Subject: Waiter robot for restaurants

We sell serving equipment to restaurants from a catalogue and want to add a robot that carries food from the kitchen pass to the tables. It should look like a waiter: a figure with a face and two arms, holding two trays one above the other. Staff choose the table on a touchscreen; the robot speaks on arrival and leaves when a guest touches it. We expect to sell 200 a year.

It carries 10 kg, 5 kg on each tray. Each tray needs 400 x 300 mm for dishes, and the lower one must take bowls 110 mm high. Dishes should stand 550 to 900 mm above the floor, and a loaded tray's edge may sink by 10 mm at most. Trays come off for washing without tools.

The robot must pass between chairs 700 mm apart, turn round in a 1.4 m aisle, stand no taller than 1.7 m and weigh under 75 kg. It travels at 0.7 m/s for an 8-hour shift. Floors are level, often wet or greasy, with door strips up to 5 mm. Switched off, it must roll when pushed.

Our routes are 30 mm magnetic tape, with 125 kHz cards at the tables. Our charger gives 24 V, 5 A through a three-pin GX16 plug, whose third pin is joined to 0 V.

It must slow near people and stop if it touches anything. An emergency stop must halt it within 0.5 m, even if the software has failed. It must not tip when a guest leans on a tray's edge with 300 N, or when pushed at 1.1 m height, from any side, with a fifth of its own weight.

We have a general workshop for machining, sheet metal, welding, woodwork, plastics forming, printing and painting, and suppliers for castings, mouldings, extrusions, rubber, springs and electronics.

**Design reasoning**

**What the dining room asks**

The trays decide most of this robot. They hang in front of a narrow figure, so they set the turning circle, the tipping load and the strength of the arms. The hardest case is a guest leaning with 300 N on the front edge while 10 kg of food is aboard. The mass budget is 58 kg. Adding up the pieces gives nearer 65 kg, so I use 65 kg for loads until one is weighed.

**Turning with the trays in front**

The lower tray reaches 548 mm ahead of the axle. With two driven wheels in the middle of the base, the robot turns about its own centre, and the tray's rounded corner sweeps a radius of 589 mm, or 1.18 m across. Driven wheels 150 mm further back would leave room for larger castors, but the corner would sweep 730 mm, or 1.46 m, and miss the 1.4 m aisle. So the axle stays central, with two castors in front and two behind.

**Keeping the driven wheels on the floor**

Six wheels on a rigid plate would leave the driven pair hanging over any dip. Each gearmotor therefore sits on a steel swing bracket with its pivot 80 mm ahead of the axle and 8 mm of travel each way. The spring is squeezed by 19.5 mm at about 2.5 N/mm, which gives 50 N. Its lever makes that 50 x 142/80 = 89 N at the wheel, and the drive's own weight brings the tyre to about 125 N.

The gearhead is rated at 3 N m, so two 150 mm wheels push with 2 x 3/0.075 = 80 N, and with 160 N at peak. Stopping 75 kg at 1 m/s² takes 75 N, a friction of 0.3 on 250 N of tyre load before braking shifts any weight. The tread is grooved for wet floors. At 100 rpm the wheels run at 0.79 m/s. The motor's 0.19 N m through 30:1 gives 5.7 N m before losses, against the gearhead's 3 N m, and the gearhead's 600 N radial rating covers the tyre load.

A 5 mm strip sets the front castors. Driving forward presses the tyres down, because the bracket's pivot lies 51 mm above the floor, and leaves about 270 N on the front pair. A 75 mm wheel then needs 270 N x 18.7/32.5 = about 155 N to climb from rest, just under the peak thrust; a 50 mm wheel would need about 200 N. The rear pair is 50 mm, which leaves room for ballast and battery above.

**Weight behind the trays**

The 24 V, 20 Ah battery sits at the rear on a 25 mm steel plate of 9.4 kg. Skids at the edge of the base, 6 mm above the floor, catch the robot when it tilts. Loaded, the centre of mass lies about 31 mm ahead of the axle and moves another 25 mm as the robot nods onto the front skids at 229 mm. The tray's edge moves 40 mm outward as well. The push on the middle of that edge that tips the robot is then 736 N x (229 - 31 - 25)/(548 + 40 - 229) = about 350 N. Without the steel plate it falls to about 250 N, below the 300 N asked. A front corner is weaker, as the line from front skid to castor cuts off the corner of the support: I estimate about 280 N there.

**Arms that are really a bracket**

Jointed arms would gain nothing, since both hands hold one rigid carrier. Each arm is a single bent steel tube, 25 x 2.5 mm, inside a shell that carries no load. If the guest leans on a front corner and one arm takes it all, the moment is 300 N x 0.6 m plus about 30 N m for its share of food and carrier. That is 210 N m on a section of 0.906 cm³, or 230 MPa, against 355 MPa for S355. A welded 6061 aluminium tube of this size would yield beside its welds.

Two spring pins clock each arm flange, and close 6.1 mm holes locate the wrists, so the trays come out level. The arms bolt to a welded frame on two 25 mm square posts. The same lean, shared by the posts, bends them with 235 N m / 2 / 1.31 cm³ = 90 MPa; one post alone would see 180 MPa.

**Trays that come off for washing**

Each tray is formed from ABS, 472 x 376 mm, on an aluminium frame that stays on the carrier. Four knurled screws from below hold it, in closed posts bonded into the floor, so no spill runs through. Screws from above would need open holes among the food.

**A body for 200 a year**

At this volume, shells half a metre high do not justify injection moulds. Torso, lower body, collar and head are vacuum-formed ABS, drafted from their partings and trimmed on a router. Formed walls vary, so printed blocks bonded inside carry the screws, with slots or forks to take up the difference. Arm shells and hands need ribs, screw wells and a close fit round the tubes; they are sintered nylon. Plates and brackets are laser-cut, and bent where needed.

**Tape, people and stopping**

The tape sensor rides 180 mm ahead of the axle on an aluminium nose, because steel would disturb the tape's field. The card reader looks through a window in the chassis. Eight ultrasonic and two infrared rangers slow the robot to 0.1 m/s near anything. A hollow rubber safety edge round the base leads the shell by 20 mm in front.

The stop button, the safety edge and the charger's plug all drop the drive relays without software. A dropped relay lays a 6.8 ohm resistor across its driver, and the motor brakes itself. The power switch opens the resistors' circuit, so a robot that is off can be pushed. There is no holding brake, which is acceptable on level floors only.

Motors, drivers, battery, sensors, screen, computer, castors and wheels are bought.

**Wiring, assembly and service**

Motor and battery leads stay in the base, with slack for the suspension. The main looms climb the frame posts, tied at intervals; leads that pass the middle deck run through grommets. The tray rangers' cables lie in a duct under the upper tray and end in sealed plugs at the body.

The chassis takes castors, ballast, battery and middle deck first; the drives slide in from the sides. Then come the motor drivers and converter, the top deck with its frame, the other electronics, the front shells, arms, head and trays. The rear shells go on last, with outside screws, so they come off first. The battery lies behind its own hatch.

**Check against the brief**

- Volume of 200 a year: met; no piece needs an injection mould.
- Figure, touchscreen, speech and guest's touch: met, with a touch sensor in the left hand.
- Payload of 10 kg, 5 kg a tray: met by the arm and post stresses above.
- Dish area: met, 421 x 359 mm between the heads of the screw posts.
- Bowls of 110 mm: met, 128 mm under the lowest sensor housing.
- Dish height: met, 629 and 793 mm.
- Sinking of the tray's edge: estimated at 6 mm; to be tested.
- Trays off without tools: met.
- Width 700 mm: met as drawn, 634 mm across the forearms; to be tested with their safety edges, as two of the base's 24 mm would make it 682 mm.
- Turning in 1.4 m: met, 1.18 m.
- Height: met, 1,507 mm.
- Mass under 75 kg: met on paper, 58 to 65 kg; to be weighed.
- Speed 0.7 m/s: met.
- Eight hours: to be tested; at an estimated mean of 50 W, 480 Wh / 50 W = 9.6 h.
- Strips of 5 mm: to be tested. Rolling at full speed, it has energy to spare. Forward from rest it needs nearly all of the 160 N peak, and a friction of 155/350 = 0.44, which a wet floor may not give; backward from rest it needs more, so it must cross strips forward or rolling. Stopped against one, the drive program must draw the robot away and take a run. Between door posts the rangers hold that run to 0.1 m/s, which brings only about 0.4 J of the 1.4 J that lifting 270 N by 5 mm takes, so it has to be tested on a wet floor; if the robot stalls there, it needs larger castors.
- Wet and greasy floors: to be tested; the stop grows longer on grease. Halting 75 kg within 0.5 m takes 37 N, a friction of about 0.16 on the 226 N that braking leaves on the tyres. Where grease gives less, the emergency stop misses its limit, and the tyres need stronger springs or a tread with more grip.
- Rolling when off: to be tested for effort.
- Tape, cards and charger: matched by type, with a tape sensor that reads 75 mm across, a 125 kHz reader and a three-pin GX16 socket for 7 A. Reading from 20 mm above the floor is to be tested. The buyer must tell us the charger's end voltage: the battery's eight cells need about 29 V to fill, and a plain 24 V supply would call for a step-up stage.
- Slowing near people: to be tested.
- Stopping on touch: not yet shown at the base, even at 0.1 m/s. The edge gives 14 mm after it switches; the estimated stop of 11 mm needs about 34 N of drag, and the resistors hardly brake at that speed. The drag has to be measured, and if it is too small the edge must be deeper. Missed at the trays, which stand up to 273 mm ahead of it and have only two rangers, and at the forearms, which stand 42 mm outside it. Both need safety edges on the same relays, those at the trays fixed to the carrier, clear of the rangers and of the trays' way out, and more rangers at their height to slow it first; the edges' thickness narrows the play in the 700 mm gap and lengthens the tipping lever.
- Emergency stop within 0.5 m: estimated at 0.3 m; to be tested.
- Leaning with 300 N: missed at a front corner, about 280 N; the middle of the front edge bears about 350 N, but only about 290 N after the robot has backed off and its castors have swung round. Chassis, castors and skids must reach further out on every side, at some cost in weight; how far has to be worked out for this lean and the push below, with the castors swung either way. The model that follows has none of the changes asked for here, and must not be released without the larger base, the edges and added rangers at trays and forearms, and the stair sensors.
- Push of 20% of the weight: missed. Backward, the lever is (239 - 18)/1,100 = 20% upright, and tilting onto the skids leaves about 17%. Sideways it just falls short; forward it reaches about 21% empty, but only about 16% with full trays.

Two more weak spots remain. The robot has no sensor for stairs, so routes must keep clear of them. Sensors watching the floor ahead and behind must drop the drive relays, far enough out for the longest stop, which has to be measured with full trays on grease. Replacing the screen means removing trays, carrier, arms, head, collar, shoulder trims and both torso shells.

design.py (build123d, millimetres) builds the pieces and their assembly, and ends with product, the parts list, where each made piece names the folder of its shop programs. Its other words: bodies: what moves as one, the first standing still; joins: how the copies of a body hold; joints: a tree, each at 0 in the pose drawn; holds_by: the pair that keeps a setting, or hand, or load; stops: copies that meet at the end of a range; rolls: how it runs on the floor; springs: their two ends; order: each copy with the way it comes from, and how far; show: about six seconds of the product at work; along: threaded on before the wire is fixed; carries: the load of its use; yearly: how many are made in a year; spec: the ratings, loads, sizes and flows of such a product; drives: what moves each axis; tools: tool points with their payload; harnesses: wires and cables with their ends, holds and runs, cut to length. Part 1 of 5:

FILE: design.py
"""Waiter robot with two trays: a sprung two-wheel base, a welded frame, and shells of formed ABS and sintered nylon."""

import math
from bisect import bisect
from functools import cache
from itertools import accumulate
from typing import NamedTuple

from build123d import *

# The robot faces -y; its own left is +x.


class Form(NamedTuple):
    """A sculpted body. A row is (z, middle x, half width, front y, back y, fullness in front, fullness behind)."""

    rows: tuple
    parting: float = 0  # y of the widest line, where the shells meet
    flank: float = 2  # fullness of the sides: 2 is an ellipse
    sections: int = 30


class Castor(NamedTuple):
    """Where a castor swivels, its wheel, its height and trail, and the well in which it turns."""

    x: float
    y: float
    d: float
    width: float
    height: float
    trail: float
    well_d: float


SIDES = (1, -1)  # left, right
HANDS = (("left", 1, 1), ("right", -1, 2))  # name, side, number of its copies
FORMED_WALL = 3
COVER_WALL = 2.5
SEAM = 0.6
LAND = 1.2  # where a sintered wall runs out at a slant, it ends blunt
BOND = 0.15  # adhesive line
DRAFT = 1
CLEAR = {3: 3.4, 4: 4.5, 5: 5.5, 6: 6.6, 8: 9}  # ISO 273 medium clearance holes
CLINCH = {3: 4.2, 4: 5.4}  # holes for self-clinching nuts
PITCH = {3: 0.5, 4: 0.7, 5: 0.8, 6: 1, 8: 1.25}  # ISO 261 coarse threads
ON_FLOOR, HANGING = (Align.CENTER, Align.CENTER, Align.MIN), (Align.CENTER, Align.CENTER, Align.MAX)

SKIRT = Form(parting=25, flank=2.3, sections=36, rows=(
    (10, 0, 257, -243, 246, 2.7, 2.7),
    (50, 0, 262, -248, 249, 2.7, 2.7),
    (170, 0, 269, -255, 252, 2.7, 2.7),
    (290, 0, 260, -246, 246, 2.7, 2.7),
    (335, 0, 251, -226, 240, 2.7, 2.7),
    (385, 0, 238, -188, 230, 2.8, 2.7),
    (450, 0, 217, -148, 214, 3, 2.7),
    (550, 0, 186, -120, 187, 3.4, 2.7),
    (660, 0, 160, -113, 156, 4, 2.8),
    (730, 0, 142, -113, 131, 4.6, 3),
    (770, 0, 124, -113, 119, 5, 3),
    (800, 0, 119, -112, 115, 5, 3),
    (850, 0, 117, -108, 112, 5, 3)))
SKIRT_FOOT, BOWL_TOP, APRON_TOP, SKIRT_BACK_TOP = 47, 292, 806, 786
LIGHT_SLOTS, LIGHT_SLOT_PITCH, LIGHT_SLOT_W, LIGHT_SLOT_H = 7, 36, 22, 6
HATCH_W, HATCH_H, HATCH_Z, HATCH_GAP = 250, 184, 160, 1.2
CHARGE_WINDOW_W, CHARGE_WINDOW_H, CHARGE_Z = 104, 36, 286
BOTTOM_RING, RING_Z, RING_DRAFT = (502, 502, 201), (24, 46), 2  # width, depth and corner radius at its rim
RING_OPENING = (450, 420, 180)
RING_SCREWS = [(0, 220), *[(side * x, y) for side in SIDES for x, y in ((196, -146), (196, 146))]]
# The bumper is a hollow safety edge that leads the bowl by 20 in front. It switches within 3 and gives 14 more; the rangers slow the robot to 0.1 m/s near anything, from which it stops in 11
BUMPER_Z, BUMPER_T, BUMPER_FOOT, BUMPER_WALL, BUMPER_LEAD_Z, BUMPER_LEAD_D, BUMPER_BOOT_L = (28, 44), 24, 5, 2, 41, 4, 13

# Torso
LEAN = 10
TORSO_AT = Location((0, SKIRT.parting, 770), (-LEAN, 0, 0))
TORSO = Form(flank=2.2, sections=52, rows=(
    (-40, 0, 134, -138, 111, 5, 3.4),
    (0, 0, 131, -145, 108, 5, 3.3),
    (63, 0, 128, -158, 105, 5, 3),
    (141, 0, 132, -183, 99, 6, 3),
    (219, 0, 142, -203, 90, 6, 3),
    (287, 0, 150, -215, 82, 6, 3),
    (322, 0, 151, -218, 77, 5.4, 3),
    (350, 0, 151, -212, 73, 5, 3),
    (400, 0, 147, -164, 64, 5, 3),
    (453, 0, 139, -108, 52, 5, 3),
    (497, 0, 123, -60, 37, 4.4, 2.8),
    (520, 0, 98, -34, 25, 3.4, 2.5),
    (533, 0, 60, -16, 13, 2.5, 2.2),
    (539, 0, 16, -4, 4, 2, 2)))
FLANK_X = 145  # the flanks are flat here, and open, under the shoulder trims
FLANK_OPENING = ((0, 256), (17, 272), (23, 322), (18, 371), (8, 394), (-14, 396), (-58, 373), (-79, 330), (-68, 284), (-30, 263))
CHEST_SEAM, CHEST_SEAM_R, CHEST_SEAM_DEPTH = ((-50, 460), (-124, 345), (-160, 266), (-152, 178), (-116, 78), (-95, 10)), 2, 0.7  # down each side of the breastplate
CHEST_BLEND = 10  # round the yoke and the screen's well
SCREEN_Y, SCREEN_Z = -117, 1012
SCREEN_WINDOW = ((0, 60), (40, 60), (66, 59), (75, 52), (76, 35), (75, -5), (72, -38), (64, -54), (40, -60), (0, -62))
SCREEN_RECESS = ((0, 92), (46, 91), (78, 86), (94, 70), (96, 42), (94, -8), (90, -50), (78, -80), (46, -93), (0, -96))
RECESS_DEPTH = 20
PANEL_WINDOW_W, PANEL_WINDOW_H, STOP_Z = 112, 58, 1005
SPEAKER_X, SPEAKER_Z, SPEAKER_SLOTS, SPEAKER_SLOT_PITCH, SPEAKER_SLOT = 26, 935, 4, 10, (38, 5)

# Neckline: a flat yoke that rises toward the back
NECK_SLOPE = 33
YOKE_AT = Location((0, -8, 1215), (NECK_SLOPE, 0, 0))
NECK_OPENING = (80, 68, 432)  # half width, half height and middle, seen along the chest's draw
NECKLINE_OUTSIDE = ((0, 126), (55, 112), (95, 66), (109, 3), (104, -42), (90, -87), (68, -120), (38, -132), (0, -135))
NECKLINE_INSIDE = ((0, 115), (50, 102), (86, 60), (98, 0), (93, -41), (81, -75), (65, -93), (41, -100), (32, -106), (22, -113), (0, -115))
COLLAR_OUTLINE = ((0, 122), (53, 108), (91, 64), (105, 3), (100, -41), (86, -85), (65, -117), (37, -128), (0, -131))
NECKLINE_H, COLLAR_SHEET, COLLAR_SWELL = 5, (260, 320), ((-1, -5, 96, 115), (7, -33, 52, 66))
NECK_Y, NECK_D, NECK_DRAFT, NECK_WAY_D, NECK_TOP, NECK_PCD, NECK_BORE = -35, 112, 3, 122, 1285, 70, 25

# Head
HEAD = Form(parting=NECK_Y, sections=40, rows=(
    (1209, 0, 36, -76, -17, 2.4, 2),
    (1212, 0, 60, -104, -13, 2.8, 2),
    (1221, 0, 82, -134, -7, 3.2, 2),
    (1238, 0, 98, -154, 7, 3.4, 2.1),
    (1275, 0, 112, -168, 46, 3.4, 2.2),
    (1325, 0, 120, -174, 102, 3.2, 2.3),
    (1375, 0, 122, -170, 128, 2.8, 2.3),
    (1400, 0, 121, -160, 131, 2.4, 2.3),
    (1420, 0, 118, -146, 129, 2.2, 2.3),
    (1445, 0, 110, -129, 119, 2.2, 2.3),
    (1472, 0, 93, -108, 97, 2.2, 2.2),
    (1494, 0, 63, -80, 58, 2.1, 2.1),
    (1504, 0, 32, -57, 14, 2, 2),
    (1507, 0, 6, -39, -26, 2, 2)))
FACE = Form(parting=NECK_Y + 5, sections=20, rows=(
    (1185, 0, 97, -94, 40, 2.3, 2),
    (1223, 0, 111, -120, 40, 2.3, 2),
    (1275, 0, 123, -136, 40, 2.3, 2),
    (1330, 0, 128, -142, 40, 2.3, 2),
    (1395, 0, 130, -144, 40, 2.3, 2),
    (1450, 0, 134, -151, 40, 2.3, 2),
    (1520, 0, 140, -162, 40, 2.3, 2)))
VISOR_WINDOW = ((0, 1396), (45, 1394), (80, 1390), (97, 1383), (102, 1365), (104, 1328), (102, 1285), (94, 1259), (79, 1239), (45, 1227), (0, 1224))
VISOR_WALL, VISOR_LAP, MASK_WALL = 2, 3, 1.5
MASK_DEPTH = COVER_WALL + VISOR_WALL + 2 * BOND
HELMET_LAP, HELMET_LAP_T, HELMET_LAP_Z = (-14, 5), 2.5, (1335, 1510)  # an arch in the front half lies behind the seam
EYE_CORNER, EYE_BROW, EYE_LID = (34, -17), 19, -9  # a crescent, from the eye's middle
CAMERA_Z, CAMERA_D, CAMERA_HOLE = 1408, 12, 12.5
BROW_SCREW_X, BROW_SCREW_Z, BROW_POST_D, NAPE_SCREWS_Z = 81, 1422, 14, (1380, 1420)
HEAD_BRACKET_FRONT, HEAD_BRACKET_BACK, HEAD_BRACKET_TOP, HEAD_FOOT_W, HEAD_T, FACE_PLATE_Z = -92, 96, 1450, 88, 4, (1296, 1430)

# Upper arm and shoulder trim, about the middle of the shoulder beam, leaning with the torso
SHOULDER_Y, SHOULDER_Z = 50, 1100
SHOULDER_AT = Location((0, SHOULDER_Y, SHOULDER_Z), (-LEAN, 0, 0))
UPPER_ARM = Form(sections=26, rows=(
    (-245, 260, 20, -22, 22, 2.2, 2.2),
    (-188, 248, 21, -24, 24, 2.2, 2.2),
    (-135, 235, 25, -28, 28, 2.2, 2.2),
    (-93, 221, 29, -32, 32, 2.2, 2.2),
    (-57, 204, 36, -37, 37, 2.3, 2.3),
    (-10, 179, 47, -42, 42, 2.4, 2.4),
    (22, 155, 51, -43, 43, 2.4, 2.4),
    (43, 130, 50, -43, 43, 2.4, 2.4),
    (62, 102, 46, -42, 42, 2.4, 2.4)))
ROOT_X, ROOT_SLANT = 173, 7  # the face on which the arm meets its trim
TRIM_FACE = (-3, 45, 56)  # its middle height, half depth and half height
TRIM_HOLE, TRIM_SCREWS_Z = (56, 56, 10), (-37, 37)
SHOULDER_RING_T, SHOULDER_RING_W = 3, 6
UPPER_ARM_END = -227
ARM_TUBE_D, ARM_TUBE_WALL, ARM_BEND_R = 25, 2.5, 50  # S355, which yields at 320 N m: the robot tips before an arm bends
ARM_KNEES = ((198, 0, 0), (268.5, 0, -256))  # where the tube's straights meet
UPPER_ARM_SCREWS, UPPER_ARM_RIBS = ((193, -61, -1), (212, -125, 1)), (-70, -134, -195)
WELL_NOTCH_W, WELL_NOTCH_Y, WELL_NOTCH_SLANT = 7, 4, 18  # the lower well lies close under the skin, and is open to that side
ARMPIT_D, ARMPIT_Z = 66, -20  # a round in the root's mouth blunts its lower lip

# Forearm, along z from the elbow, with x upward and y toward the tray
FOREARM_X, FOREARM_DROP, FOREARM_TUBE = 278, 7, 280
FOREARM = Form(sections=34, rows=(
    (-27, 6, 4, -4, 3, 2, 2),
    (-23, 6, 13, -10, 8, 2, 2),
    (-10, 5, 20, -16, 17, 2, 2),
    (15, 6, 27, -22, 27, 2, 2.2),
    (70, 11, 38, -28, 33, 2, 2.3),
    (150, 15, 44, -33, 37, 2.1, 2.3),
    (240, 16, 47, -38, 37, 2.2, 2.3),
    (290, 14, 45, -39, 32, 2.2, 2.2),
    (322, 11, 35, -30, 22, 2.1, 2.1),
    (338, 9, 19, -16, 11, 2, 2),
    (343, 8, 4, -3, 3, 2, 2)))
ELBOW_BALL_R, ELBOW_BALL, ELBOW_CAP_H = 25, (13, 16, -4), 12
FOREARM_SCREWS, FOREARM_RIBS = ((30, 50, 1), (48, 236, 1)), (90, 160, 220)
WRIST_SLOT = ((264, -8), (290, -9), (312, -40), (350, -40), (350, -14), (304, 14), (264, 14))  # along and up

# Hand, along z from the wrist, with x upward and y toward the tray
HAND_X, HAND_Y, HAND_Z = 257, -240, 803
PALM = Form(sections=22, rows=(
    (0, 14, 5, -4, 4, 2, 2),
    (8, 14, 22, -14, 15, 2, 2),
    (35, 8, 42, -22, 22, 2.2, 2.2),
    (70, -1, 47, -25, 23, 2.3, 2.3),
    (100, -9, 40, -22, 23, 2.3, 2.3),
    (124, -19, 27, -13, 21, 2.2, 2.2),
    (136, -22, 14, -6, 15, 2, 2),
    (140, -23, 4, -3, 5, 2, 2)))
THUMB = Form(parting=10, sections=20, rows=(
    (24, 26, 4, 6, 13, 2, 2),
    (27, 26, 10, 0, 18, 2, 2),
    (38, 27, 17, -10, 22, 2, 2),
    (65, 27, 22, -18, 26, 2, 2),
    (100, 21, 19, -14, 31, 2, 2),
    (117, 16, 14, -5, 29, 2, 2),
    (124, 14, 9, 1, 22, 2, 2),
    (126, 13, 4, 6, 15, 2, 2)))
HAND_WALL, HAND_SLIT = 2, (35, 765, 833)  # the slit for the wrist plate: length, lower and upper edge
CUFF_EDGE = ((-8, 8), (5, 7), (20, 12.5), (35, 24), (43, 35), (47, 51), (50, 66))  # up and along: the cuff ends blunt on the forearm
WRIST_SCREWS_Y, WRIST_SCREW_Z, HAND_SCREW_Y = (-312, -352), 779, -332
WRIST_PLATE_T, WRIST_SPACER_D = 6, 12

# Trays
TRAY_W, TRAY_D, TRAY_H, TRAY_R, TRAY_WALL, TRAY_DRAFT, TRAY_RIM_R = 472, 376, 15, 26, 5, 10, 2
TRAYS = ((-327, 788), (-360, 624))  # middle y and underside
TRAY_SCREWS = [(side * 215, y) for y in (168, 5) for side in SIDES]
TRAY_POST_D, TRAY_POST_HOLE, TRAY_POST_HEAD, THUMB_SCREW_L = 5, 5.1, (9, 1.3), 10  # closed posts, bonded tight into the floor, take thumb screws from below
GUARD_X, GUARD_T = 237, 3  # inner face of the side guards

# Screw bosses of the covers, for 3.5 mm thread-forming screws
BOSS_D, BOSS_PILOT, WELL_D, WELL_FLOOR, WELL_HOLE, RIB_T = 7, 2.8, 7.6, 2.5, 3.9, 1.3

# Chassis and decks
CHASSIS, CHASSIS_Z, CHASSIS_T = (490, 490, 195), 27, 6  # width, depth, corner radius
CHASSIS_TOP = CHASSIS_Z + CHASSIS_T
BUMPER_BAR, BUMPER_BAR_TURN, BUMPER_BAR_FREE = (4, 18), 70, (330, -190)  # a flat bar round the chassis' front, welded from above, backs the bumper across the castor wells
BUMPER_BAR_R, BUMPER_BAR_STRAIGHT = CHASSIS[2] - BUMPER_BAR[0] / 2, CHASSIS[0] - 2 * CHASSIS[2]
MIDDLE_DECK, MIDDLE_DECK_Z, MIDDLE_DECK_T = (500, 470, 200), 220, 6
MIDDLE_DECK_TOP = MIDDLE_DECK_Z + MIDDLE_DECK_T
TOP_DECK, TOP_DECK_Z, TOP_DECK_T = (284, 290, 25), 360, 6
TOP_DECK_TOP = TOP_DECK_Z + TOP_DECK_T
PILLAR_D, PILLAR_THREAD, PILLAR_DRILL = 16, 18, 24  # M8 at each end
LOWER_PILLARS = [(side * x, y) for x, y in ((188, -122), (200, 95)) for side in SIDES]
UPPER_PILLARS = [(x, y) for y in (-125, 125) for x in (122, -122)]
GROMMETS = [(70, 38), (-70, 38), (122, 166), (0, -165)]  # left motor, right motor, battery, floor sensors
GROMMET, SMALL_GROMMET, LIGHT_LEAD = (25, 19), (10, 6), (0, -201)  # hole and bore
SHEET, SHEET_R = 2, 2.5  # thickness and inside radius of the small brackets

# Castors on 60 x 60 plates, under raised seats, as far out as they can swivel inside the ring. The front pair climbs sills of 5
FRONT_CASTOR, REAR_CASTOR = Castor(110, -164, 75, 25, 100, 20, 124), Castor(122, 176, 50, 20, 70, 23, 102)
CASTORS = [castor._replace(x=side * castor.x) for castor in (FRONT_CASTOR, REAR_CASTOR) for side in SIDES]
CASTOR_PLATE, CASTOR_HOLES, WELL_MOUTH = 60, 48, (70, 30)  # the mouth of a rear well: its width and bearing
SEAT_W, SEAT_T, SEAT_PAD, SEAT_FOOT = 240, 6, 70, 42
SEAT_WEBS_Y = {FRONT_CASTOR: -100, REAR_CASTOR: 105}
SEAT_SCREWS = {castor: [(x, y - math.copysign(30, y)) for x in (-100, -35, 35, 100)] for castor, y in SEAT_WEBS_Y.items()}

# Wheel drives on swing brackets
TRACK, WHEEL_D, WHEEL_W, TYRE_T = 400, 150, 40, 6
AXLE_Z = WHEEL_D / 2
HUB_WEB, HUB_RECESS_D = 25, 120
SHAFT_D, KEY, KEY_L, KEY_IN_SHAFT, KEY_IN_HUB = 15, 5, 20, 3, 2.3  # DIN 6885 A 5 x 5 on a 15 h7 shaft
GEARHEAD, GEARHEAD_X, GEARHEAD_PILOT, GEARHEAD_HOLES = 60, 170, 36, 46  # 60 square flange, four M6
MOTOR_D, MOTOR_TOP, ENCODER_D, ENCODER_TOP, MOTOR_LEAD_Z, ENCODER_LEAD_Z = 57, 108, 50, 126, 45, 70  # above the axle
PIVOT_Y, PIVOT_Z, SWING = -80, 51, 5.7  # low, so that braking takes little load off the wheel; 8 mm each way at the axle
PIVOT_D, BUSH_D, BUSH_L = 10, 12, 10
SWING_T, SWING_GAP, SWING_NOSE, SWING_NOSE_H, SWING_TAB_TOP, SWING_SLOT_L = 4, 38.4, 24, 28, 115, 24
PIVOT_X = GEARHEAD_X - SWING_GAP / 2
PIVOT_BLOCK, PIVOT_BLOCK_Y = (36, 50, 30), PIVOT_Y + 10
PIVOT_SCREW_PITCH, PIVOT_SCREW_Y, DOWEL_PITCH, DOWEL_Y = 20, PIVOT_Y + 14, 22, PIVOT_Y + 28
DOWEL_D, DOWEL_L, DOWEL_OUT = 6, 16, 5  # ISO 2338 m6; each pair runs into a slot of the chassis, and sets the wheel's toe and track
PIVOT_PIN_L, PIVOT_PLAY, CLIP_GROOVE_D, CLIP_GROOVE_W = 56, 0.05, 8, 1.3  # DIN 6799 - 8
CLIP_AT = SWING_GAP / 2 + SWING_T + 0.1
SPRING_X, SPRING_Y, SPRING_D, SPRING_WIRE, SPRING_COILS, SPRING_FREE = 146, 62, 17.5, 2, 17, 99  # 50 N as fitted, 124 N under the tyre, which slips before braking lifts a castor
ROD_D, ROD_STEM_D, ROD_SHOULDER_Z, ROD_END_Z, ROD_THREAD, ROD_PIN_Z = 12, 8, 130, 77, 17, 199
SPRING_PIN_D, SPRING_PIN_L, SPRING_PIN_WALL, SPRING_PIN_TAPER, SPRING_PIN_SLOT, SPRING_CAP = 4, 20, 0.8, 0.75, 0.48, (13, 24, 2.5)  # ISO 8752 heavy; ISO 7089 M12
SPRING_TOP = ROD_PIN_Z - SPRING_PIN_D / 2 - SPRING_CAP[2]
BUMP_PAD_D, BUMP_PAD_T, BUMP_PAD_TOP = 20, 4, 96.2

# Battery on its ballast, at the rear
BALLAST, BALLAST_T, BALLAST_FRONT = (500, 472, 180), 25, 112  # a counterweight to the overhung trays
BALLAST_Z, BALLAST_BACK = REAR_CASTOR.height + SEAT_T, BALLAST[1] / 2
BALLAST_SCREWS = [(-22, 160), (22, 160)]
BATTERY, BATTERY_Y, BATTERY_PAD = (180, 150, 105), 131, (160, 60, 4)
BATTERY_TRAY_Z, BATTERY_TRAY_W, BATTERY_LID_D, BATTERY_LID_Y, BATTERY_PAD_SQUEEZED = BALLAST_Z + BALLAST_T, 234, 70, 145, 3
BATTERY_SCREWS = [(x, y) for x in (-108, 108) for y in (124, 166)]
BATTERY_SOCKET = (BATTERY[0] / 2, 62, 45)  # XT60, on its side, where a hand reaches through the hatch

# The card reader lies in a window of the chassis; the tape sensor leads the axle on an aluminium nose, clear of the steel
SENSOR_WINDOW, SENSOR_PLATE, SENSOR_H = (110, 86), (144, 100), 13
SENSOR_PLATE_SCREWS = [(x, y) for x in (-64, 64) for y in (-42, 42)]
TAPE_SENSOR, TAPE_SENSOR_Y, CARD_READER = (90, 26), -180, (80, 56)
TAPE_SENSOR_SCREWS, CARD_READER_SCREWS = ([(side * (size[0] / 2 - 8), y) for side in SIDES] for size, y in ((TAPE_SENSOR, TAPE_SENSOR_Y), (CARD_READER, 0)))
FLOOR_LEAD_X, LEAD_HOLE = 18, 16
CHASSIS_FRONT, NOSE_PLATE, NOSE_PLATE_Y = -147, (98, 133, 6), -174  # the nose props the middle of the bumper bar
NOSE_TOP = CHASSIS_TOP + NOSE_PLATE[2]
NOSE_SCREWS = [(x, y) for x in (-36, 36) for y in (-137, -116)]
SKID_D, SKID_NECK_D, SKID_HOLE, SKID_Z, SKID_SCREW_Z = 22, 11.5, 12, 6, 14
SKIDS, CHASSIS_SKIDS = ([(side * x, y) for x, y in spots for side in SIDES] for spots in (((32, -229),), ((232, -100), (232, 100), (50, 239))))
LIGHT_STRIP_ARC, LIGHT_STRIP = ((-100, -238), (0, -246), (100, -238)), (8, 4)

# Electrics on the decks
DRIVER, DRIVER_AT, CONVERTER, CONVERTER_Y, EAR, EAR_T = (76, 100, 34), (70, -72), (74, 74, 32), 118, 7, 4
RESISTOR, RESISTOR_AT = (30, 90, 14), (120, 25)  # brake resistors, cooled by the top deck
CHARGE_PANEL_W, CHARGE_PANEL_Y, CHARGE_PANEL_TOP, CHARGE_X, BREAKER_X = 120, 232, 332, -25, 25
CHARGE_PANEL_SCREWS = [(-48, 212), (48, 212)]
BOARD_T, STANDOFF_H = 1.6, 10
MAIN_BOARD, MAIN_BOARD_Y = (190, 96), -92
MAIN_BOARD_HOLES = [(x, y) for x in (-90, 0, 90) for y in (-43, 43)]

# Welded frame
FOOT, FOOT_T, FOOT_HOLES, FOOT_WINDOW_D = (196, 170, 12), 6, 140, 90
POST, POST_WALL, POST_X = 25, 2, 75
POST_Z, POST_TOP = TOP_DECK_TOP + FOOT_T, SHOULDER_Z - POST / 2
SHOULDER_PLATE, SHOULDER_PLATE_X, FLANGE, FLANGE_T, FLANGE_HOLES = (54, 90), 140, 54, 6, 36
FLANGE_PINS = [(side * 20, 0) for side in SIDES]  # two spring pins clock each arm, and with it the trays' level
NECK_POST, NECK_POST_Y, NECK_PLATE_D = 20, -6, 92
NECK_PLATE_Z = NECK_TOP - COVER_WALL - FLANGE_T
NECK_POST_LEAN = math.degrees(math.atan2(SHOULDER_Y - NECK_POST_Y, NECK_PLATE_Z - SHOULDER_Z - POST / 2))
NECK_POST_L = math.hypot(SHOULDER_Y - NECK_POST_Y, NECK_PLATE_Z - SHOULDER_Z - POST / 2)
NECK_POST_AT = Location((0, SHOULDER_Y, SHOULDER_Z + POST / 2), (NECK_POST_LEAN, 0, 0))
NECK_SCREWS = [(spot.position.X, NECK_Y + spot.position.Y) for spot in PolarLocations(NECK_PCD / 2, 4, 45)]
BACK_STRAP, BACK_STRAP_Z = (160, 30, 4), 690
BEAM_L, BEAM_LEAD_X, BEAM_LEAD_D = 2 * SHOULDER_PLATE_X - 2, 35, 12
UPPER_BOLTS_Z, LOWER_BOLTS_Z = (975, 1038), (560, 640)
SLEEVE_D, SLEEVE_WALL, SLEEVE_HOLE = 8, 1, 8.2  # the bolts clamp through sleeves, and do not crush the posts

# Brackets on the frame, and what they carry
RANGER_Y, RANGER_D, RANGER_REACH, RANGER_SEAL = -90, 18, 41, (24, 18)  # M18 x 1 barrels, through rubber seals in the apron
INFRAREDS = [(-28, 524), (28, 524)]
SCREEN, SCREEN_HOLES, SCREEN_SOCKET_X = (174, 136, 12), (144, 84), 70  # 8 inch, 4:3
GASKET_T, GASKET_SQUEEZED = 4, 2.7  # closed-cell foam between the glass and the chest
SCREEN_BACK = SCREEN_Y + FORMED_WALL + GASKET_SQUEEZED + SCREEN[2]
COMPUTER, COMPUTER_HOLES = (116, 100, 36), (75, 148)
COMPUTER_PORTS = {"USB-C": (-35, 0), "USB-A": (-10, 32), "barrel": (38, -30), "jack": (14, -30), "JST XH 3": (-35, -32)}
CHEST_BOARD, CHEST_BOARD_Z = (110, 66), 890
CHEST_BOARD_HOLES = [(x, y) for x in (-50, 50) for y in (-28, 28)]
PANEL_Y, STOP_X, SWITCH_X = 134, -22, 32
STOP_HOLE, SWITCH_HOLE, CHARGE_HOLE, BREAKER_HOLE = 22.3, 19.2, 16.2, 12.2  # IEC 60947-5-1 22 mm, 19 mm button, GX16, M12
EYE_X, EYE_Z, EYE_BOARD, EYE_HOLES, EYE_PLUG_Z = 50, 1346, (76, 48), [(-32, 18), (32, 18)], -16
EYE_DOTS = [(0, 15), (0, 5), *[(side * x, z) for side in SIDES for x, z in ((10, 9), (19, 2), (9, -1), (26, -7), (16, -8))]]
CAMERA, CAMERA_HOLES = (34, 26, 30), 26
PLUG_POCKETS = {"XT60": (15.4, 7.8, 8), "USB-C": (9, 3.4, 6.5), "USB-A": (13, 5.6, 12), "barrel": (6, 6, 9.5), "jack": (3.6, 3.6, 14),
                "JST PH 3": (8.3, 5, 4.5), "JST PH 4": (10.3, 5, 4.5), "JST XH 3": (10.3, 6.2, 5), "JST VH 3": (12.4, 9, 7), "JST VH 4": (16.3, 9, 7), "Micro-Fit 2x4": (13.4, 7.4, 6)}
EDGE_CLIP_H, EDGE_CLIPS_X = 5.5, (66, -66, -26, 20)  # on the top deck's front edge

# Sealed ultrasonic rangers with 60 degree cones, clear of the robot's own trays: four low in the apron, two behind, and two at table height under the upper tray
SONAR_D, SONAR_L, SONAR_HOLE = 19.8, 24, 20
APRON_SONARS, REAR_SONARS = ((22, 335), (52, 335)), ((160, CHARGE_Z),)  # bearing from ahead, and height; the cones cross both ahead and behind
TRAY_SONAR_X, SONAR_HOLDER, SONAR_HOLDER_PITCH, SONAR_HOLDER_EAR_T = 150, (26, 26, 25), 36, 5
HOLDER_SLOT = (5.5, CLEAR[4])  # across in front and lengthwise behind, so that the print may come 0.75 long or short at each ear
DUCT_W, DUCT_ARM_W, DUCT_DEPTH, DUCT_WALL, TIE_BRIDGE = 38, 26, 17, 2, (10, 4, 3.5)  # their cables lie in a duct, whose lid is the tray
TRAY_LEAD_D, TRAY_LEAD_X, TRAY_LEAD_Z = 3.2, 10, 775  # and end in sealed plugs at the apron
M8_SOCKET, M8_SOCKET_HOLE = (9, 12), 8.2  # IEC 61076-2-104 panel socket: its length before and behind the panel's face
M8_PINS = (1, 3, 4)  # IEC 60947-5-2: supply (brown), 0 V (blue) and signal (black)

# Blocks and strips bonded inside the formed shells, in a jig that holds the shell by its outside and each post by its seat.
# The rims, which form thick, are milled to the drawn wall under the laps. Posts and blocks are bedded in polyurethane, which fills up to 3 where the wall forms thin
BLOCK_W, BLOCK_FOOT, POST_D, POST_BORE, POST_FLOOR, BLOCK_PILOT = 24, 6, 19, 10, 4, 2.8
BOWL_FORK, BOWL_BLOCK, SKIRT_FORK, FORK_PLAY = (0, -219), (230, -50), (230, 75), 0.8
WALL_SCATTER, POST_FLARE = 1.5, 20  # slots take up a wall that forms thicker or thinner; posts widen toward the shell
HEM_T, HEM_LAP, LEDGE_LAP, SIDE_LAP, SIDE_LAP_T = 3, 14, 6, (-15, 20), 7  # every seam has a strip behind it
BOWL_LAP_Z, APRON_LAP_Z, CHEST_LAP_Z = (55, BOWL_TOP - 2), (BOWL_TOP + HEM_LAP + 2, 625), (100, 235)
SEAM_SCREW_Y, SKIRT_SEAM_SCREWS_Z, TORSO_SEAM_SCREWS_Z = 11, (80, 270, 325, 465, 605), (120, 215)
APRON_POSTS_Z, HATCH_POSTS_Z, TORSO_POSTS_Z, SKIRT_POST_Z = (570, 700), (88, 240), (892, 1056), 320
WAIST_STRAP, WAIST_BLOCK, CHEST_BLOCK = (232, 30, 4), (108, 850), (50, 1120)

# Tray carrier
TRAY_FRAME, TRAY_FRAME_Y, TRAY_RAIL, TRAY_SINK_D = (450, 324, 6), 15, (26, 20), 9.2
PLUG_NOTCH_DEPTH, PLUG_NOTCH_R = 8, 3  # in the rear rail, which sinks past the rangers' plugs as the trays are loaded
GUARD_TAB, GUARD_TAB_X, GUARD_TABS_Y, WRIST_HOLE = (44, 36), 208, (140, -95), 6.1  # close, jig-drilled holes keep the carrier level
GUARD_REAR, GUARD_FRONT = -145, -392
UPRIGHT_Z, UPRIGHT_SCREW_Y, UPRIGHT_SCREWS_Z = (642, 770), -163, (660, 752)
WRIST_PLATE_X = ARM_KNEES[1][0] - ARM_TUBE_D / 2 - WRIST_PLATE_T
WRIST_PLATE = ((-228, 831), (-228, 814), (-284, 806), (-304, 771), (-360, 771), (-360, 788), (-334, 793), (-296, 823))
TOUCH_PAD, TOUCH_PAD_AT = (15, 11, 3), Location((42, 10, 78), (0, -103, 0))  # in the hand, on a land 5 under the top of the thumb

# Places
ELBOW = (SHOULDER_AT * Pos(ARM_KNEES[1])).position
FOREARM_WAY = Vector(0, -1, 0).rotate(Axis.X, FOREARM_DROP)
UP, DOWN, AHEAD, BEHIND = (0, 0, 1), (0, 0, -1), (0, -1, 0), (0, 1, 0)


def forearm_at(side):
    return Plane((side * FOREARM_X, ELBOW.Y, ELBOW.Z), Vector(UP).rotate(Axis.X, FOREARM_DROP), FOREARM_WAY).location


def hand_at(side):
    return Plane((side * HAND_X, HAND_Y, HAND_Z), UP, AHEAD).location


def facing(way, x, y, z):
    """A place whose own z points `way`; its x stays the robot's x, or points up if it faces sideways."""
    return Plane((x, y, z), UP if way[0] else (1, 0, 0), way).location


def square(pitch_x, pitch_y=None):
    return [(i * pitch_x / 2, j * (pitch_y or pitch_x) / 2) for i in SIDES for j in SIDES]


# ---------------------------------------------------------------- sculpted bodies

RING_POINTS = 40


def eased(rows, count):
    """Rows at even steps, on curves through the given ones that never overshoot them."""
    steps = [math.hypot(b[0] - a[0], max(abs(v - u) for u, v in zip(a[1:5], b[1:5]))) for a, b in zip(rows, rows[1:])]
    rates = [[(v - u) / h for u, v in zip(a, b)] for a, b, h in zip(rows, rows[1:], steps)]
    slopes = [rates[0], *([2 * p * q / (p + q) if p * q > 0 else 0 for p, q in zip(a, b)] for a, b in zip(rates, rates[1:])), rates[-1]]
    run, out = [0, *accumulate(steps)], []
    for i in range(count):
        s = run[-1] * i / (count - 1)
        k = min(bisect(run, s), len(steps)) - 1
        h, t = steps[k], (s - run[k]) / steps[k]
        out.append([(1 + 2 * t) * (1 - t) ** 2 * a + t * (1 - t) ** 2 * h * p + t * t * (3 - 2 * t) * b + t * t * (t - 1) * h * q
                    for a, b, p, q in zip(rows[k], rows[k + 1], slopes[k], slopes[k + 1])])
    return out


def row_points(form, row):
    """Points round one row: the back half, then the front half."""
    z, middle, half, front, back, full_front, full_back = row
    points = []
    for way, depth, full in ((1, back - form.parting, full_back), (-1, front - form.parting, full_front)):
        turns = [k * math.pi / 400 for k in range(401)]
        fine = [(math.copysign(abs(math.cos(t)) ** (2 / full), math.cos(t)), abs(math.sin(t)) ** (2 / form.flank)) for t in turns]
        run = [0, *accumulate(math.dist(a, b) for a, b in zip(fine, fine[1:]))]
        for k in range(RING_POINTS // 2):
            s = run[-1] * 2 * k / RING_POINTS
            i = bisect(run, s) - 1
            u, v = (a + (b - a) * (s - run[i]) / (run[i + 1] - run[i]) for a, b in zip(fine[i], fine[i + 1]))
            lean = math.tan(math.radians(2 * DRAFT)) * abs(depth) * v * (1 - v) ** 3  # draft beside the parting
            points.append(Vector(middle + way * (half - lean) * u, form.parting + depth * v, z))
    return points


def ring(points):
    """A closed spline through points at even steps."""
    return Wire([Edge.make_spline(points, periodic=True, parameters=list(range(len(points) + 1)))])


@cache
def skin(form, depth=0):
    """The form as a solid, or what lies `depth` under its surface."""
    if not depth:
        return Solid.make_loft([ring(row_points(form, row)) for row in eased(form.rows, form.sections)])
    surface, rings = skin(form).faces().sort_by(SortBy.AREA)[-1], []
    for j in range(form.sections):
        spots = [(i / RING_POINTS, j / (form.sections - 1)) for i in range(RING_POINTS)]
        points = [surface.position_at(*spot) - surface.normal_at(*spot) * depth for spot in spots]
        if j in (0, form.sections - 1):
            level = sum(p.Z for p in points) / RING_POINTS
            points = [Vector(p.X, p.Y, level) for p in points]
        rings.append(ring(points))
    return Solid.make_loft(rings)


def on_skin(form, start, way):
    """The plane that touches the form where a ray from inside leaves it."""
    surface = skin(form).faces().filter_by(GeomType.PLANE, reverse=True)[0]
    point, normal = max(surface.find_intersection_points(Axis(start, way)), key=lambda hit: hit[0].dot(Vector(way)))
    return Plane(point, z_dir=normal)


def sonar_seats(spots):
    """Level places, just proud of the sloping wall; left and right in turn."""
    seats = []
    for bearing, z in spots:
        for side in SIDES:
            wall = on_skin(SKIRT, (0, 0, z), Vector(AHEAD).rotate(Axis.Z, side * bearing))
            level = Vector(wall.z_dir.X, wall.z_dir.Y)
            seats.append(Plane(wall.origin, UP, level).offset(1 + SONAR_D / 2 * wall.z_dir.Z / level.length))
    return seats


APRON_SONAR_SEATS, REAR_SONAR_SEATS = sonar_seats(APRON_SONARS), sonar_seats(REAR_SONARS)
TRAY_SOCKET_SEATS = [on_skin(SKIRT, (side * TRAY_LEAD_X, 0, TRAY_LEAD_Z), AHEAD) for side in SIDES]
SKIRT_SEAM_SCREWS, TORSO_SEAM_SCREWS = ([on_skin(form, (0, form.parting + SEAM_SCREW_Y, z), (side, 0, 0)) for side in SIDES for z in heights]
                                        for form, heights in ((SKIRT, SKIRT_SEAM_SCREWS_Z), (TORSO, TORSO_SEAM_SCREWS_Z)))


def mirrored_outline(half, plane=Plane.XY, grow=0, steps_of=None):
    """A closed curve through points that run down one side from the top, and their mirror images."""
    both = lambda side: [Vector(x, y) for x, y in side] + [Vector(-x, y) for x, y in side[-2:0:-1]]
    points, spacing = both(half), both(steps_of or half)
    steps = [(b - a).length for a, b in zip(spacing, spacing[1:] + spacing[:1])]
    chords = [(b - a) / step for a, b, step in zip(points, points[1:] + points[:1], steps)]
    ways = chords
    for _ in range(20):  # tangents that leave the curvature unbroken
        ways = [((chords[k - 1] * 3 - ways[k - 1]) * steps[k] + (chords[k] * 3 - ways[k + 1 - len(ways)]) * steps[k - 1]) / (2 * steps[k - 1] + 2 * steps[k]) for k in range(len(ways))]
    curve = Edge.make_spline(points, ways, periodic=True, parameters=[0, *accumulate(steps)], scale=False)
    if grow:
        curve = Edge.make_spline([curve @ (k / 60) + Vector(0, 0, grow).cross(curve % (k / 60)) for k in range(60)], periodic=True)
    return Wire([curve]).moved(plane.location)


def facing_front(y):
    """The plane across y, with x to the robot's left and its second axis up."""
    return Plane.XZ.offset(-y)


def zone(x=(-900, 900), y=(-900, 900), z=(-900, 1900)):
    return Solid.make_box(abs(x[1] - x[0]), abs(y[1] - y[0]), abs(z[1] - z[0]), Plane((min(x), min(y), min(z))))


def peg(start, way, length, d, draft=0):
    """A round peg, d across at its start, that widens by its draft."""
    plane = Plane(start, z_dir=way)
    if not draft:
        return Solid.make_cylinder(d / 2, length, plane)
    return Solid.make_cone(d / 2, d / 2 + length * math.tan(math.radians(draft)), length, plane)


def bores(seats, d):
    """Holes through a shell, square to their seats."""
    return [peg(seat.offset(1).origin, -seat.z_dir, SONAR_L, d) for seat in seats]


def handed(part, side, about=Plane.YZ):
    """The left piece as it is, or its mirror image for the right."""
    if side > 0:
        return part
    with BuildPart() as other:
        add(part)
        mirror(about=about, mode=Mode.REPLACE)
    return other.part


# ---------------------------------------------------------------- catalogue units, as on their data sheets

HEX_M = 3  # both threads, major diameter
HEX_PITCH = 0.5  # thread pitch
HEX_L = 10  # length of the hexagon, the height that it gives
HEX_STUD = 6  # stud length
HEX_AF = 5.5  # width across flats
HEX_DEPTH = 6  # female thread depth


def make_hex_standoff():
    with BuildPart() as standoff:
        Cylinder(0.59 * HEX_AF, HEX_L, align=ON_FLOOR)
        chamfer(standoff.edges().filter_by(GeomType.CIRCLE), 0.08 * HEX_AF)  # turned ends, which cut the hexagon's corners
        with BuildSketch():
            RegularPolygon(HEX_AF / 2, 6, major_radius=False, rotation=30)
        extrude(amount=HEX_L, mode=Mode.INTERSECT)
        with Locations((0, 0, HEX_L)):
            Cylinder(HEX_M / 2, HEX_DEPTH, align=HANGING, mode=Mode.SUBTRACT)  # female thread, at its major diameter
        Cylinder(HEX_M / 2 - 0.65 * HEX_PITCH, 1.5 * HEX_PITCH, align=HANGING)  # undercut
        with Locations((0, 0, -1.5 * HEX_PITCH)):
            Cylinder(HEX_M / 2, HEX_STUD - 1.5 * HEX_PITCH, align=HANGING)  # stud
        chamfer(standoff.edges().group_by(Axis.Z)[0], 0.6 * HEX_PITCH)
    return standoff.part


SPEAKER_W = 40  # frame's width, both ways
SPEAKER_DEEP = 18  # depth behind the flange
SPEAKER_CUT = 37  # cut-out
SPEAKER_PITCH = 33  # between the screw holes, both ways
SPEAKER_HOLE = 3.2  # screw hole
SPEAKER_TRAY = 8  # basket depth
SPEAKER_MAG = 30  # magnet diameter
SPEAKER_MAG_T = 6  # magnet thickness
SPEAKER_MAG_ID = 14  # magnet's hole
SPEAKER_PLATE = 2  # thickness of each steel plate at the magnet


def make_speaker_frame():
    a, b = SPEAKER_CUT / 2 - 1.5, min(SPEAKER_MAG / 2 + 3, SPEAKER_CUT / 2 - 2)
    with BuildPart() as frame:
        with BuildSketch(Plane.XZ):  # 0.8 mm sheet, pressed to a bowl
            with BuildLine():
                Polyline((0, -SPEAKER_TRAY), (b, -SPEAKER_TRAY), (a + 0.9, 0), (a + 0.9, 0.8), (a, 0.8), (b - 0.9, -SPEAKER_TRAY + 0.8), (0, -SPEAKER_TRAY + 0.8), close=True)
            make_face()
        revolve(axis=Axis.Z)
        with PolarLocations((a + b) / 2, 4):
            with Locations((0, 0, -SPEAKER_TRAY * 0.48)):
                Box(12, SPEAKER_CUT * 0.42, SPEAKER_TRAY * 0.5, mode=Mode.SUBTRACT)  # windows behind the cone
        with BuildSketch():
            with BuildSketch(mode=Mode.PRIVATE) as rounds:
                Circle(SPEAKER_W / 2)
                with GridLocations(SPEAKER_PITCH, SPEAKER_PITCH, 2, 2):
                    Circle(SPEAKER_HOLE)
            make_hull(rounds.sketch.edges())
            Circle(a, mode=Mode.SUBTRACT)
            with GridLocations(SPEAKER_PITCH, SPEAKER_PITCH, 2, 2):
                Circle(SPEAKER_HOLE / 2, mode=Mode.SUBTRACT)
        extrude(amount=0.8)
        with Locations((0, 0, -SPEAKER_TRAY), (0, 0, -SPEAKER_TRAY - SPEAKER_PLATE - SPEAKER_MAG_T)):
            Cylinder(SPEAKER_MAG / 2 - 1, SPEAKER_PLATE, align=HANGING)
        with Locations((0, 0, -SPEAKER_TRAY)):
            Cylinder(SPEAKER_MAG_ID / 2 - 2, SPEAKER_DEEP - SPEAKER_TRAY, align=HANGING)  # the pole
    return frame.part


def make_speaker_magnet():
    with BuildPart() as magnet:
        with Locations((0, 0, -SPEAKER_TRAY - SPEAKER_PLATE)):
            Cylinder(SPEAKER_MAG / 2, SPEAKER_MAG_T, align=HANGING)
            Cylinder(SPEAKER_MAG_ID / 2, SPEAKER_MAG_T, align=HANGING, mode=Mode.SUBTRACT)
        chamfer(magnet.edges().filter_by(GeomType.CIRCLE), 0.5)
    return magnet.part


def make_speaker_cone():
    a, c, low, roll = SPEAKER_CUT / 2 - 1.5, SPEAKER_MAG_ID / 2 - 1.4, -SPEAKER_TRAY + 2.5, 0.08 * SPEAKER_W
    with BuildPart() as cone:
        with BuildSketch(Plane.XZ):  # edge, half-round roll, cone and dust cap: one curve drawn twice, 0.4 mm apart
            with BuildLine():
                for z in (0.8, 1.2):
                    Line((a + 1.5, z), (a - 0.5, z))
                    ThreePointArc((a - 0.5, z), (a - 0.5 - roll / 2, z + 0.35 * roll), (a - 0.5 - roll, z))
                    Line((a - 0.5 - roll, z), (c, low + z))
                    ThreePointArc((c, low + z), (c / 2, low + z + 0.26 * c), (0, low + z + 0.35 * c))
                Line((a + 1.5, 0.8), (a + 1.5, 1.2))
                Line((0, low + 0.35 * c + 0.8), (0, low + 0.35 * c + 1.2))
            make_face()
        revolve(axis=Axis.Z)
        with BuildSketch(Plane.XY.offset(0.8)):  # the card ring that holds the edge down
            Circle(SPEAKER_W / 2 - 0.5)
            Circle(a + 0.5, mode=Mode.SUBTRACT)
            with GridLocations(SPEAKER_PITCH, SPEAKER_PITCH, 2, 2):
                Circle(SPEAKER_HOLE, mode=Mode.SUBTRACT)
        extrude(amount=1.2)
    return cone.part


def make_speaker_terminals():
    inner = SPEAKER_MAG / 2 - 0.9
    long = min(SPEAKER_CUT / 2 - 0.8, SPEAKER_MAG / 2 + 8) - inner  # so that the tags pass the cut-out
    with BuildPart() as terminals:
        with Locations((0, -inner, -SPEAKER_TRAY)):
            Box(10, 2.8, 1, align=(Align.CENTER, Align.MAX, Align.MAX))  # fibre board under the bowl's floor
        with Locations((-3, -inner, -SPEAKER_TRAY - 1), (3, -inner, -SPEAKER_TRAY - 1)):
            Box(2.4, long, 0.5, align=(Align.CENTER, Align.MAX, Align.MAX))
    return terminals.part


STOP_D = 22  # threaded body in the hole
STOP_COLLAR = 29.5  # collar diameter
STOP_COLLAR_H = 11  # collar height
STOP_HEAD = 40  # mushroom head diameter
STOP_HEAD_H = 19  # head height
STOP_RISE = 39  # head's top above the panel
STOP_TRAVEL = 5  # travel to the latch
STOP_PANEL = 2  # panel thickness that it is drawn for
STOP_MAX_PANEL = 5  # thickest panel
STOP_NUT = 29  # fixing ring diameter
STOP_NUT_H = 6  # fixing ring height
STOP_DEEP = 47  # depth behind the panel's front
STOP_BLOCK_W = 10  # width of one contact block
STOP_BLOCK_L = 38  # length of the contact blocks
STOP_BLOCKS = 2  # contact blocks side by side
STOP_SCREW = 5.5  # head of a terminal screw


def make_stop_body():
    with BuildPart() as body:
        Cylinder(STOP_COLLAR / 2, STOP_COLLAR_H, align=ON_FLOOR)
        fillet(body.edges().group_by(Axis.Z)[-1], 1.2)
        Cylinder(STOP_D / 2, STOP_MAX_PANEL + STOP_NUT_H + 2, align=HANGING)
        with Locations((0, 0, STOP_COLLAR_H)):
            Cylinder(0.41 * STOP_D + 0.15, 2 * STOP_TRAVEL + 2, mode=Mode.SUBTRACT)  # the head's stem slides here
    return body.part


def make_stop_head():
    with BuildPart() as head:
        with Locations((0, 0, STOP_RISE - STOP_HEAD_H / 2)):
            Cylinder(STOP_HEAD / 2, STOP_HEAD_H)
        fillet(head.edges().group_by(Axis.Z)[-1], 0.5 * STOP_HEAD_H)
        fillet(head.edges().group_by(Axis.Z)[0], 1.5)
        with Locations((0, 0, STOP_COLLAR_H - 0.8)):
            Cylinder(0.41 * STOP_D, STOP_RISE - STOP_COLLAR_H - 2, align=ON_FLOOR)
        with BuildSketch(Plane.XY.offset(STOP_RISE)):  # arrows that show the way to turn
            for a in (0, 120, 240):
                SlotArc(CenterArc((0, 0), 0.19 * STOP_HEAD, a, 60), 0.035 * STOP_HEAD)
                with Locations(Location((0.19 * STOP_HEAD * math.cos(math.radians(a)), 0.19 * STOP_HEAD * math.sin(math.radians(a)), 0), (0, 0, a + 30))):
                    RegularPolygon(0.07 * STOP_HEAD, 3)
        extrude(amount=-0.7, mode=Mode.SUBTRACT)
    return head.part


def make_stop_nut():
    with BuildPart() as nut:
        with Locations((0, 0, -STOP_PANEL - STOP_NUT_H / 2)):
            Cylinder(STOP_NUT / 2, STOP_NUT_H)
            with PolarLocations(STOP_NUT / 2, 12):
                Cylinder(0.05 * STOP_NUT, STOP_NUT_H, mode=Mode.SUBTRACT)
            Cylinder(STOP_D / 2, STOP_NUT_H, mode=Mode.SUBTRACT)
    return nut.part

def make_stop_contacts():
    top = -STOP_MAX_PANEL - STOP_NUT_H - 2
    with BuildPart() as contacts:
        with Locations((0, 0, top - 3)):
            Box(STOP_COLLAR, STOP_COLLAR, 6)  # coupling on the body's end
        fillet(contacts.edges().filter_by(Axis.Z), 2)
        with Locations((0, 0, (top - 6 - STOP_DEEP) / 2)):
            with GridLocations(STOP_BLOCK_W, 0, STOP_BLOCKS, 1):
                Box(STOP_BLOCK_W - 0.3, STOP_BLOCK_L, STOP_DEEP + top - 6)
        with GridLocations(STOP_BLOCK_W, STOP_BLOCK_L, STOP_BLOCKS, 2):
            with Locations((0, 0, 8 - STOP_DEEP)):
                Box(4.5, 12, 4.5, mode=Mode.SUBTRACT)  # the wire goes in at the block's end
        with GridLocations(STOP_BLOCK_W, STOP_BLOCK_L - 10, STOP_BLOCKS, 2):
            with Locations((0, 0, -STOP_DEEP)):
                Cylinder(STOP_SCREW / 2 + 0.5, 6, mode=Mode.SUBTRACT)
            with Locations((0, 0, 2.2 - STOP_DEEP)):
                Cylinder(STOP_SCREW / 2, 2.4)  # terminal screw, sunk
            with Locations((0, 0, 1 - STOP_DEEP)):
                Box(STOP_SCREW, 1, 1.6, mode=Mode.SUBTRACT)
    return contacts.part


SWITCH_BARREL = 19  # barrel thread, major diameter
SWITCH_HEAD = 22  # head diameter
SWITCH_HEAD_H = 2  # head height
SWITCH_BUTTON = 14.5  # button diameter
SWITCH_RAISE = 0.3  # how far the button stands above the head
SWITCH_TRAVEL = 2.5  # button travel
SWITCH_THREAD_L = 16  # threaded length behind the panel's front
SWITCH_DEPTH = 30  # depth behind the panel's front, without the tabs
SWITCH_TABS = [(x, y) for x in (-4.75, 0, 4.75) for y in (-3, 3)]  # tabs' places: a row for each pole
SWITCH_TAB_L = 7  # tab length
SWITCH_NUT = 22  # nut across flats
SWITCH_PANEL = 2  # panel thickness for which the nut is drawn


def make_switch_body():
    with BuildPart() as body:
        with Locations((0, 0, SWITCH_HEAD_H / 2)):
            Cylinder(SWITCH_HEAD / 2, SWITCH_HEAD_H)
        chamfer(body.edges().sort_by(Axis.Z)[-1], 0.8)
        with Locations((0, 0, -SWITCH_THREAD_L / 2)):
            Cylinder(SWITCH_BARREL / 2, SWITCH_THREAD_L)
        with Locations((0, 0, -SWITCH_DEPTH / 2)):
            Cylinder(SWITCH_BARREL / 2 - 1, SWITCH_DEPTH)  # plastic switch block
        with Locations(*[(x, y, -SWITCH_DEPTH - SWITCH_TAB_L / 2) for x, y in SWITCH_TABS]):
            Box(0.5, 2.2 if SWITCH_BARREL < 14 else 2.8, SWITCH_TAB_L)
        with Locations(*[Location((x, y, -SWITCH_DEPTH - SWITCH_TAB_L + 2), (0, 90, 0)) for x, y in SWITCH_TABS]):
            Cylinder(0.6, 1, mode=Mode.SUBTRACT)
        with Locations((0, 0, SWITCH_HEAD_H - 2.6 - SWITCH_TRAVEL)):
            Cylinder(SWITCH_BUTTON / 2 + 0.1, 9, align=ON_FLOOR, mode=Mode.SUBTRACT)
    return body.part


def make_switch_button():
    with BuildPart() as button:
        with Locations((0, 0, SWITCH_HEAD_H - 2.5)):
            Cylinder(SWITCH_BUTTON / 2, 2.5 + SWITCH_RAISE, align=ON_FLOOR)
        fillet(button.edges().sort_by(Axis.Z)[-1], 0.25)
    return button.part


def make_switch_nut():
    with BuildPart() as nut:
        with BuildSketch(Plane.XY.offset(-SWITCH_PANEL)):
            RegularPolygon(SWITCH_NUT / 2, 6, major_radius=False)
            Circle(SWITCH_BARREL / 2 + 0.04, mode=Mode.SUBTRACT)
        extrude(amount=-3)
    return nut.part


INLET_RING = 3  # pins on the circle
INLET_PC = 7.6  # pins' circle
INLET_PIND = 2  # pin diameter
INLET_THREAD = 16  # thread, pitch 1 mm
INLET_FRONT = 11.5  # from the panel's back to the front end
INLET_FLANGE = 19  # flange diameter
INLET_FT = 2.5  # flange thickness
INLET_REAR = 16  # diameter behind the flange
INLET_BACK = 7.5  # from the panel's back to the insert's end
INLET_CUP = 4.5  # length of the solder cups
INLET_L = 23.5  # length overall
INLET_INSIDE = 13.2  # bore for the plug
INLET_NUT = 18  # nut across flats
INLET_NUTT = 2  # nut thickness


def make_inlet_shell():
    with BuildPart() as shell:
        with BuildSketch(Plane.XY.offset(-INLET_BACK)):
            Circle(INLET_REAR / 2)
        extrude(amount=INLET_BACK)
        with BuildSketch(Plane.XY.offset(-INLET_FT)):
            Circle(INLET_FLANGE / 2)
        extrude(amount=INLET_FT)
        with BuildSketch():
            Circle(INLET_THREAD / 2)
        extrude(amount=INLET_FRONT)
        chamfer(shell.faces().sort_by(Axis.Z)[-1].edges(), 0.4)
        Cylinder(INLET_INSIDE / 2, 3 * INLET_L, mode=Mode.SUBTRACT)
        with Locations((0, INLET_INSIDE / 2, 0)):  # the slot for the plug's key
            Box(2.2, 1.2, INLET_FRONT + 1, align=ON_FLOOR, mode=Mode.SUBTRACT)
    return shell.part


def make_inlet_insert():
    with BuildPart() as insert:
        with Locations((0, 0, -INLET_BACK)):
            Cylinder(INLET_INSIDE / 2 + 0.02, INLET_BACK + 1, align=ON_FLOOR)
        with PolarLocations(INLET_PC / 2, INLET_RING, start_angle=90 + 180 / INLET_RING):
            Cylinder(INLET_PIND / 2 - 0.01, 3 * INLET_L, mode=Mode.SUBTRACT)
    return insert.part


def make_inlet_pins():
    with BuildPart() as pins:
        with BuildSketch(Plane.XY.offset(-INLET_BACK - INLET_CUP)) as ends:
            with PolarLocations(INLET_PC / 2, INLET_RING, start_angle=90 + 180 / INLET_RING):
                Circle(INLET_PIND / 2)
        extrude(amount=INLET_L - 2)
        chamfer(pins.faces().group_by(Axis.Z)[-1].edges(), 0.2 * INLET_PIND)
        with BuildSketch(Plane.XY.offset(-INLET_BACK - INLET_CUP)):  # hollow ends for the solder
            with PolarLocations(INLET_PC / 2, INLET_RING, start_angle=90 + 180 / INLET_RING):
                Circle(0.32 * INLET_PIND)
        extrude(amount=INLET_CUP - 0.5, mode=Mode.SUBTRACT)
    return pins.part


def make_inlet_nut():
    with BuildPart() as nut:
        with BuildSketch(Plane.XY.offset(2)):
            RegularPolygon(INLET_NUT / 2, 6, major_radius=False)
            Circle(INLET_THREAD / 2 + 0.04, mode=Mode.SUBTRACT)
        extrude(amount=INLET_NUTT)
    return nut.part


# ---------------------------------------------------------------- vacuum-formed shells


def light_slots():
    with BuildSketch() as slots:
        with Locations((0, SKIRT_FOOT - LIGHT_SLOT_H)), GridLocations(LIGHT_SLOT_PITCH, 0, LIGHT_SLOTS, 1):
            RectangleRounded(LIGHT_SLOT_W, 4 * LIGHT_SLOT_H, 4)
    return slots.sketch


def skirt_back_openings():
    with BuildSketch() as openings:
        with Locations((0, HATCH_Z)):
            RectangleRounded(HATCH_W + 2 * HATCH_GAP, HATCH_H + 2 * HATCH_GAP, 3.2)
        with Locations((0, CHARGE_Z)):
            SlotOverall(CHARGE_WINDOW_W, CHARGE_WINDOW_H)
        with Locations((0, BACK_STRAP_Z), (0, SKIRT_POST_Z)):
            Circle(POST_BORE / 2)
    return openings.sketch


def apron_openings():
    with BuildSketch() as openings:
        with Locations(*INFRAREDS):
            Circle(RANGER_SEAL[0] / 2)
        with Locations(*[(0, z) for z in APRON_POSTS_Z]):
            Circle(POST_BORE / 2)
    return openings.sketch


def hatch_openings():
    with BuildSketch() as openings:
        with Locations(*[(0, z) for z in HATCH_POSTS_Z]):
            Circle(POST_BORE / 2)
    return openings.sketch


def skirt_panel(way, heights, openings, drilled=()):
    """The lower body's wall in front of (-1) or behind (1) its parting."""
    with BuildPart() as panel:
        add(skin(SKIRT))
        add(zone(y=(SKIRT.parting + way * SEAM / 2, way * 400), z=heights), mode=Mode.INTERSECT)
        add([skin(SKIRT, FORMED_WALL), *drilled], mode=Mode.SUBTRACT)
        extrude(Plane.XZ * openings, amount=400, dir=(0, way, 0), mode=Mode.SUBTRACT)
    return panel.part


def make_bowl():
    return skirt_panel(-1, (SKIRT_FOOT, BOWL_TOP), light_slots())


def make_apron():
    return skirt_panel(-1, (BOWL_TOP + SEAM, APRON_TOP), apron_openings(), bores(APRON_SONAR_SEATS, SONAR_HOLE) + bores(TRAY_SOCKET_SEATS, M8_SOCKET_HOLE))


def make_skirt_back():
    return skirt_panel(1, (SKIRT_FOOT, SKIRT_BACK_TOP), skirt_back_openings(), bores(REAR_SONAR_SEATS, SONAR_HOLE) + bores(SKIRT_SEAM_SCREWS, CLEAR[4]))


def make_battery_hatch():
    with BuildPart() as hatch:
        add(skirt_panel(1, (HATCH_Z - HATCH_H / 2, HATCH_Z + HATCH_H / 2), hatch_openings()))
        add(zone(x=(-HATCH_W / 2, HATCH_W / 2)), mode=Mode.INTERSECT)
    return hatch.part


def inset(outline, by):
    """A rounded rectangle, smaller all round by so much."""
    width, depth, radius = outline
    with BuildSketch() as smaller:
        RectangleRounded(width - 2 * by, depth - 2 * by, radius - by)
    return smaller.sketch


def bottom_ring_pan(wall=0, over=0):
    """The pan from which the ring is cut, or the room inside its wall."""
    low, high = RING_Z
    with BuildPart() as pan:
        extrude(Pos(0, 0, low + wall) * inset(BOTTOM_RING, wall + (high - low - wall) * math.tan(math.radians(RING_DRAFT))), amount=high - low - wall + over, taper=-RING_DRAFT)
        fillet(pan.edges().group_by(Axis.Z)[0], FORMED_WALL + 1.5 - wall)
    return pan.part


def castor_wells():
    return holes(*[(castor.well_d, [castor[:2]]) for castor in CASTORS])


def bottom_ring_opening():
    with BuildSketch() as opening:
        RectangleRounded(*RING_OPENING)
        add(castor_wells())
    return opening.sketch


def make_bottom_ring():
    with BuildPart() as pan:
        add(bottom_ring_pan())
        add(bottom_ring_pan(FORMED_WALL, 5), mode=Mode.SUBTRACT)
        extrude(bottom_ring_opening(), amount=CHASSIS_Z + 1, mode=Mode.SUBTRACT)
        extrude(holes((CLEAR[5], RING_SCREWS), (SKID_HOLE, SKIDS + CHASSIS_SKIDS)), amount=CHASSIS_Z + 1, mode=Mode.SUBTRACT)
        extrude(Plane.XZ * holes((BUMPER_LEAD_D, [(0, BUMPER_LEAD_Z)])), amount=400, mode=Mode.SUBTRACT)
    return pan.part


def in_torso(shape):
    return shape.moved(TORSO_AT.inverse())
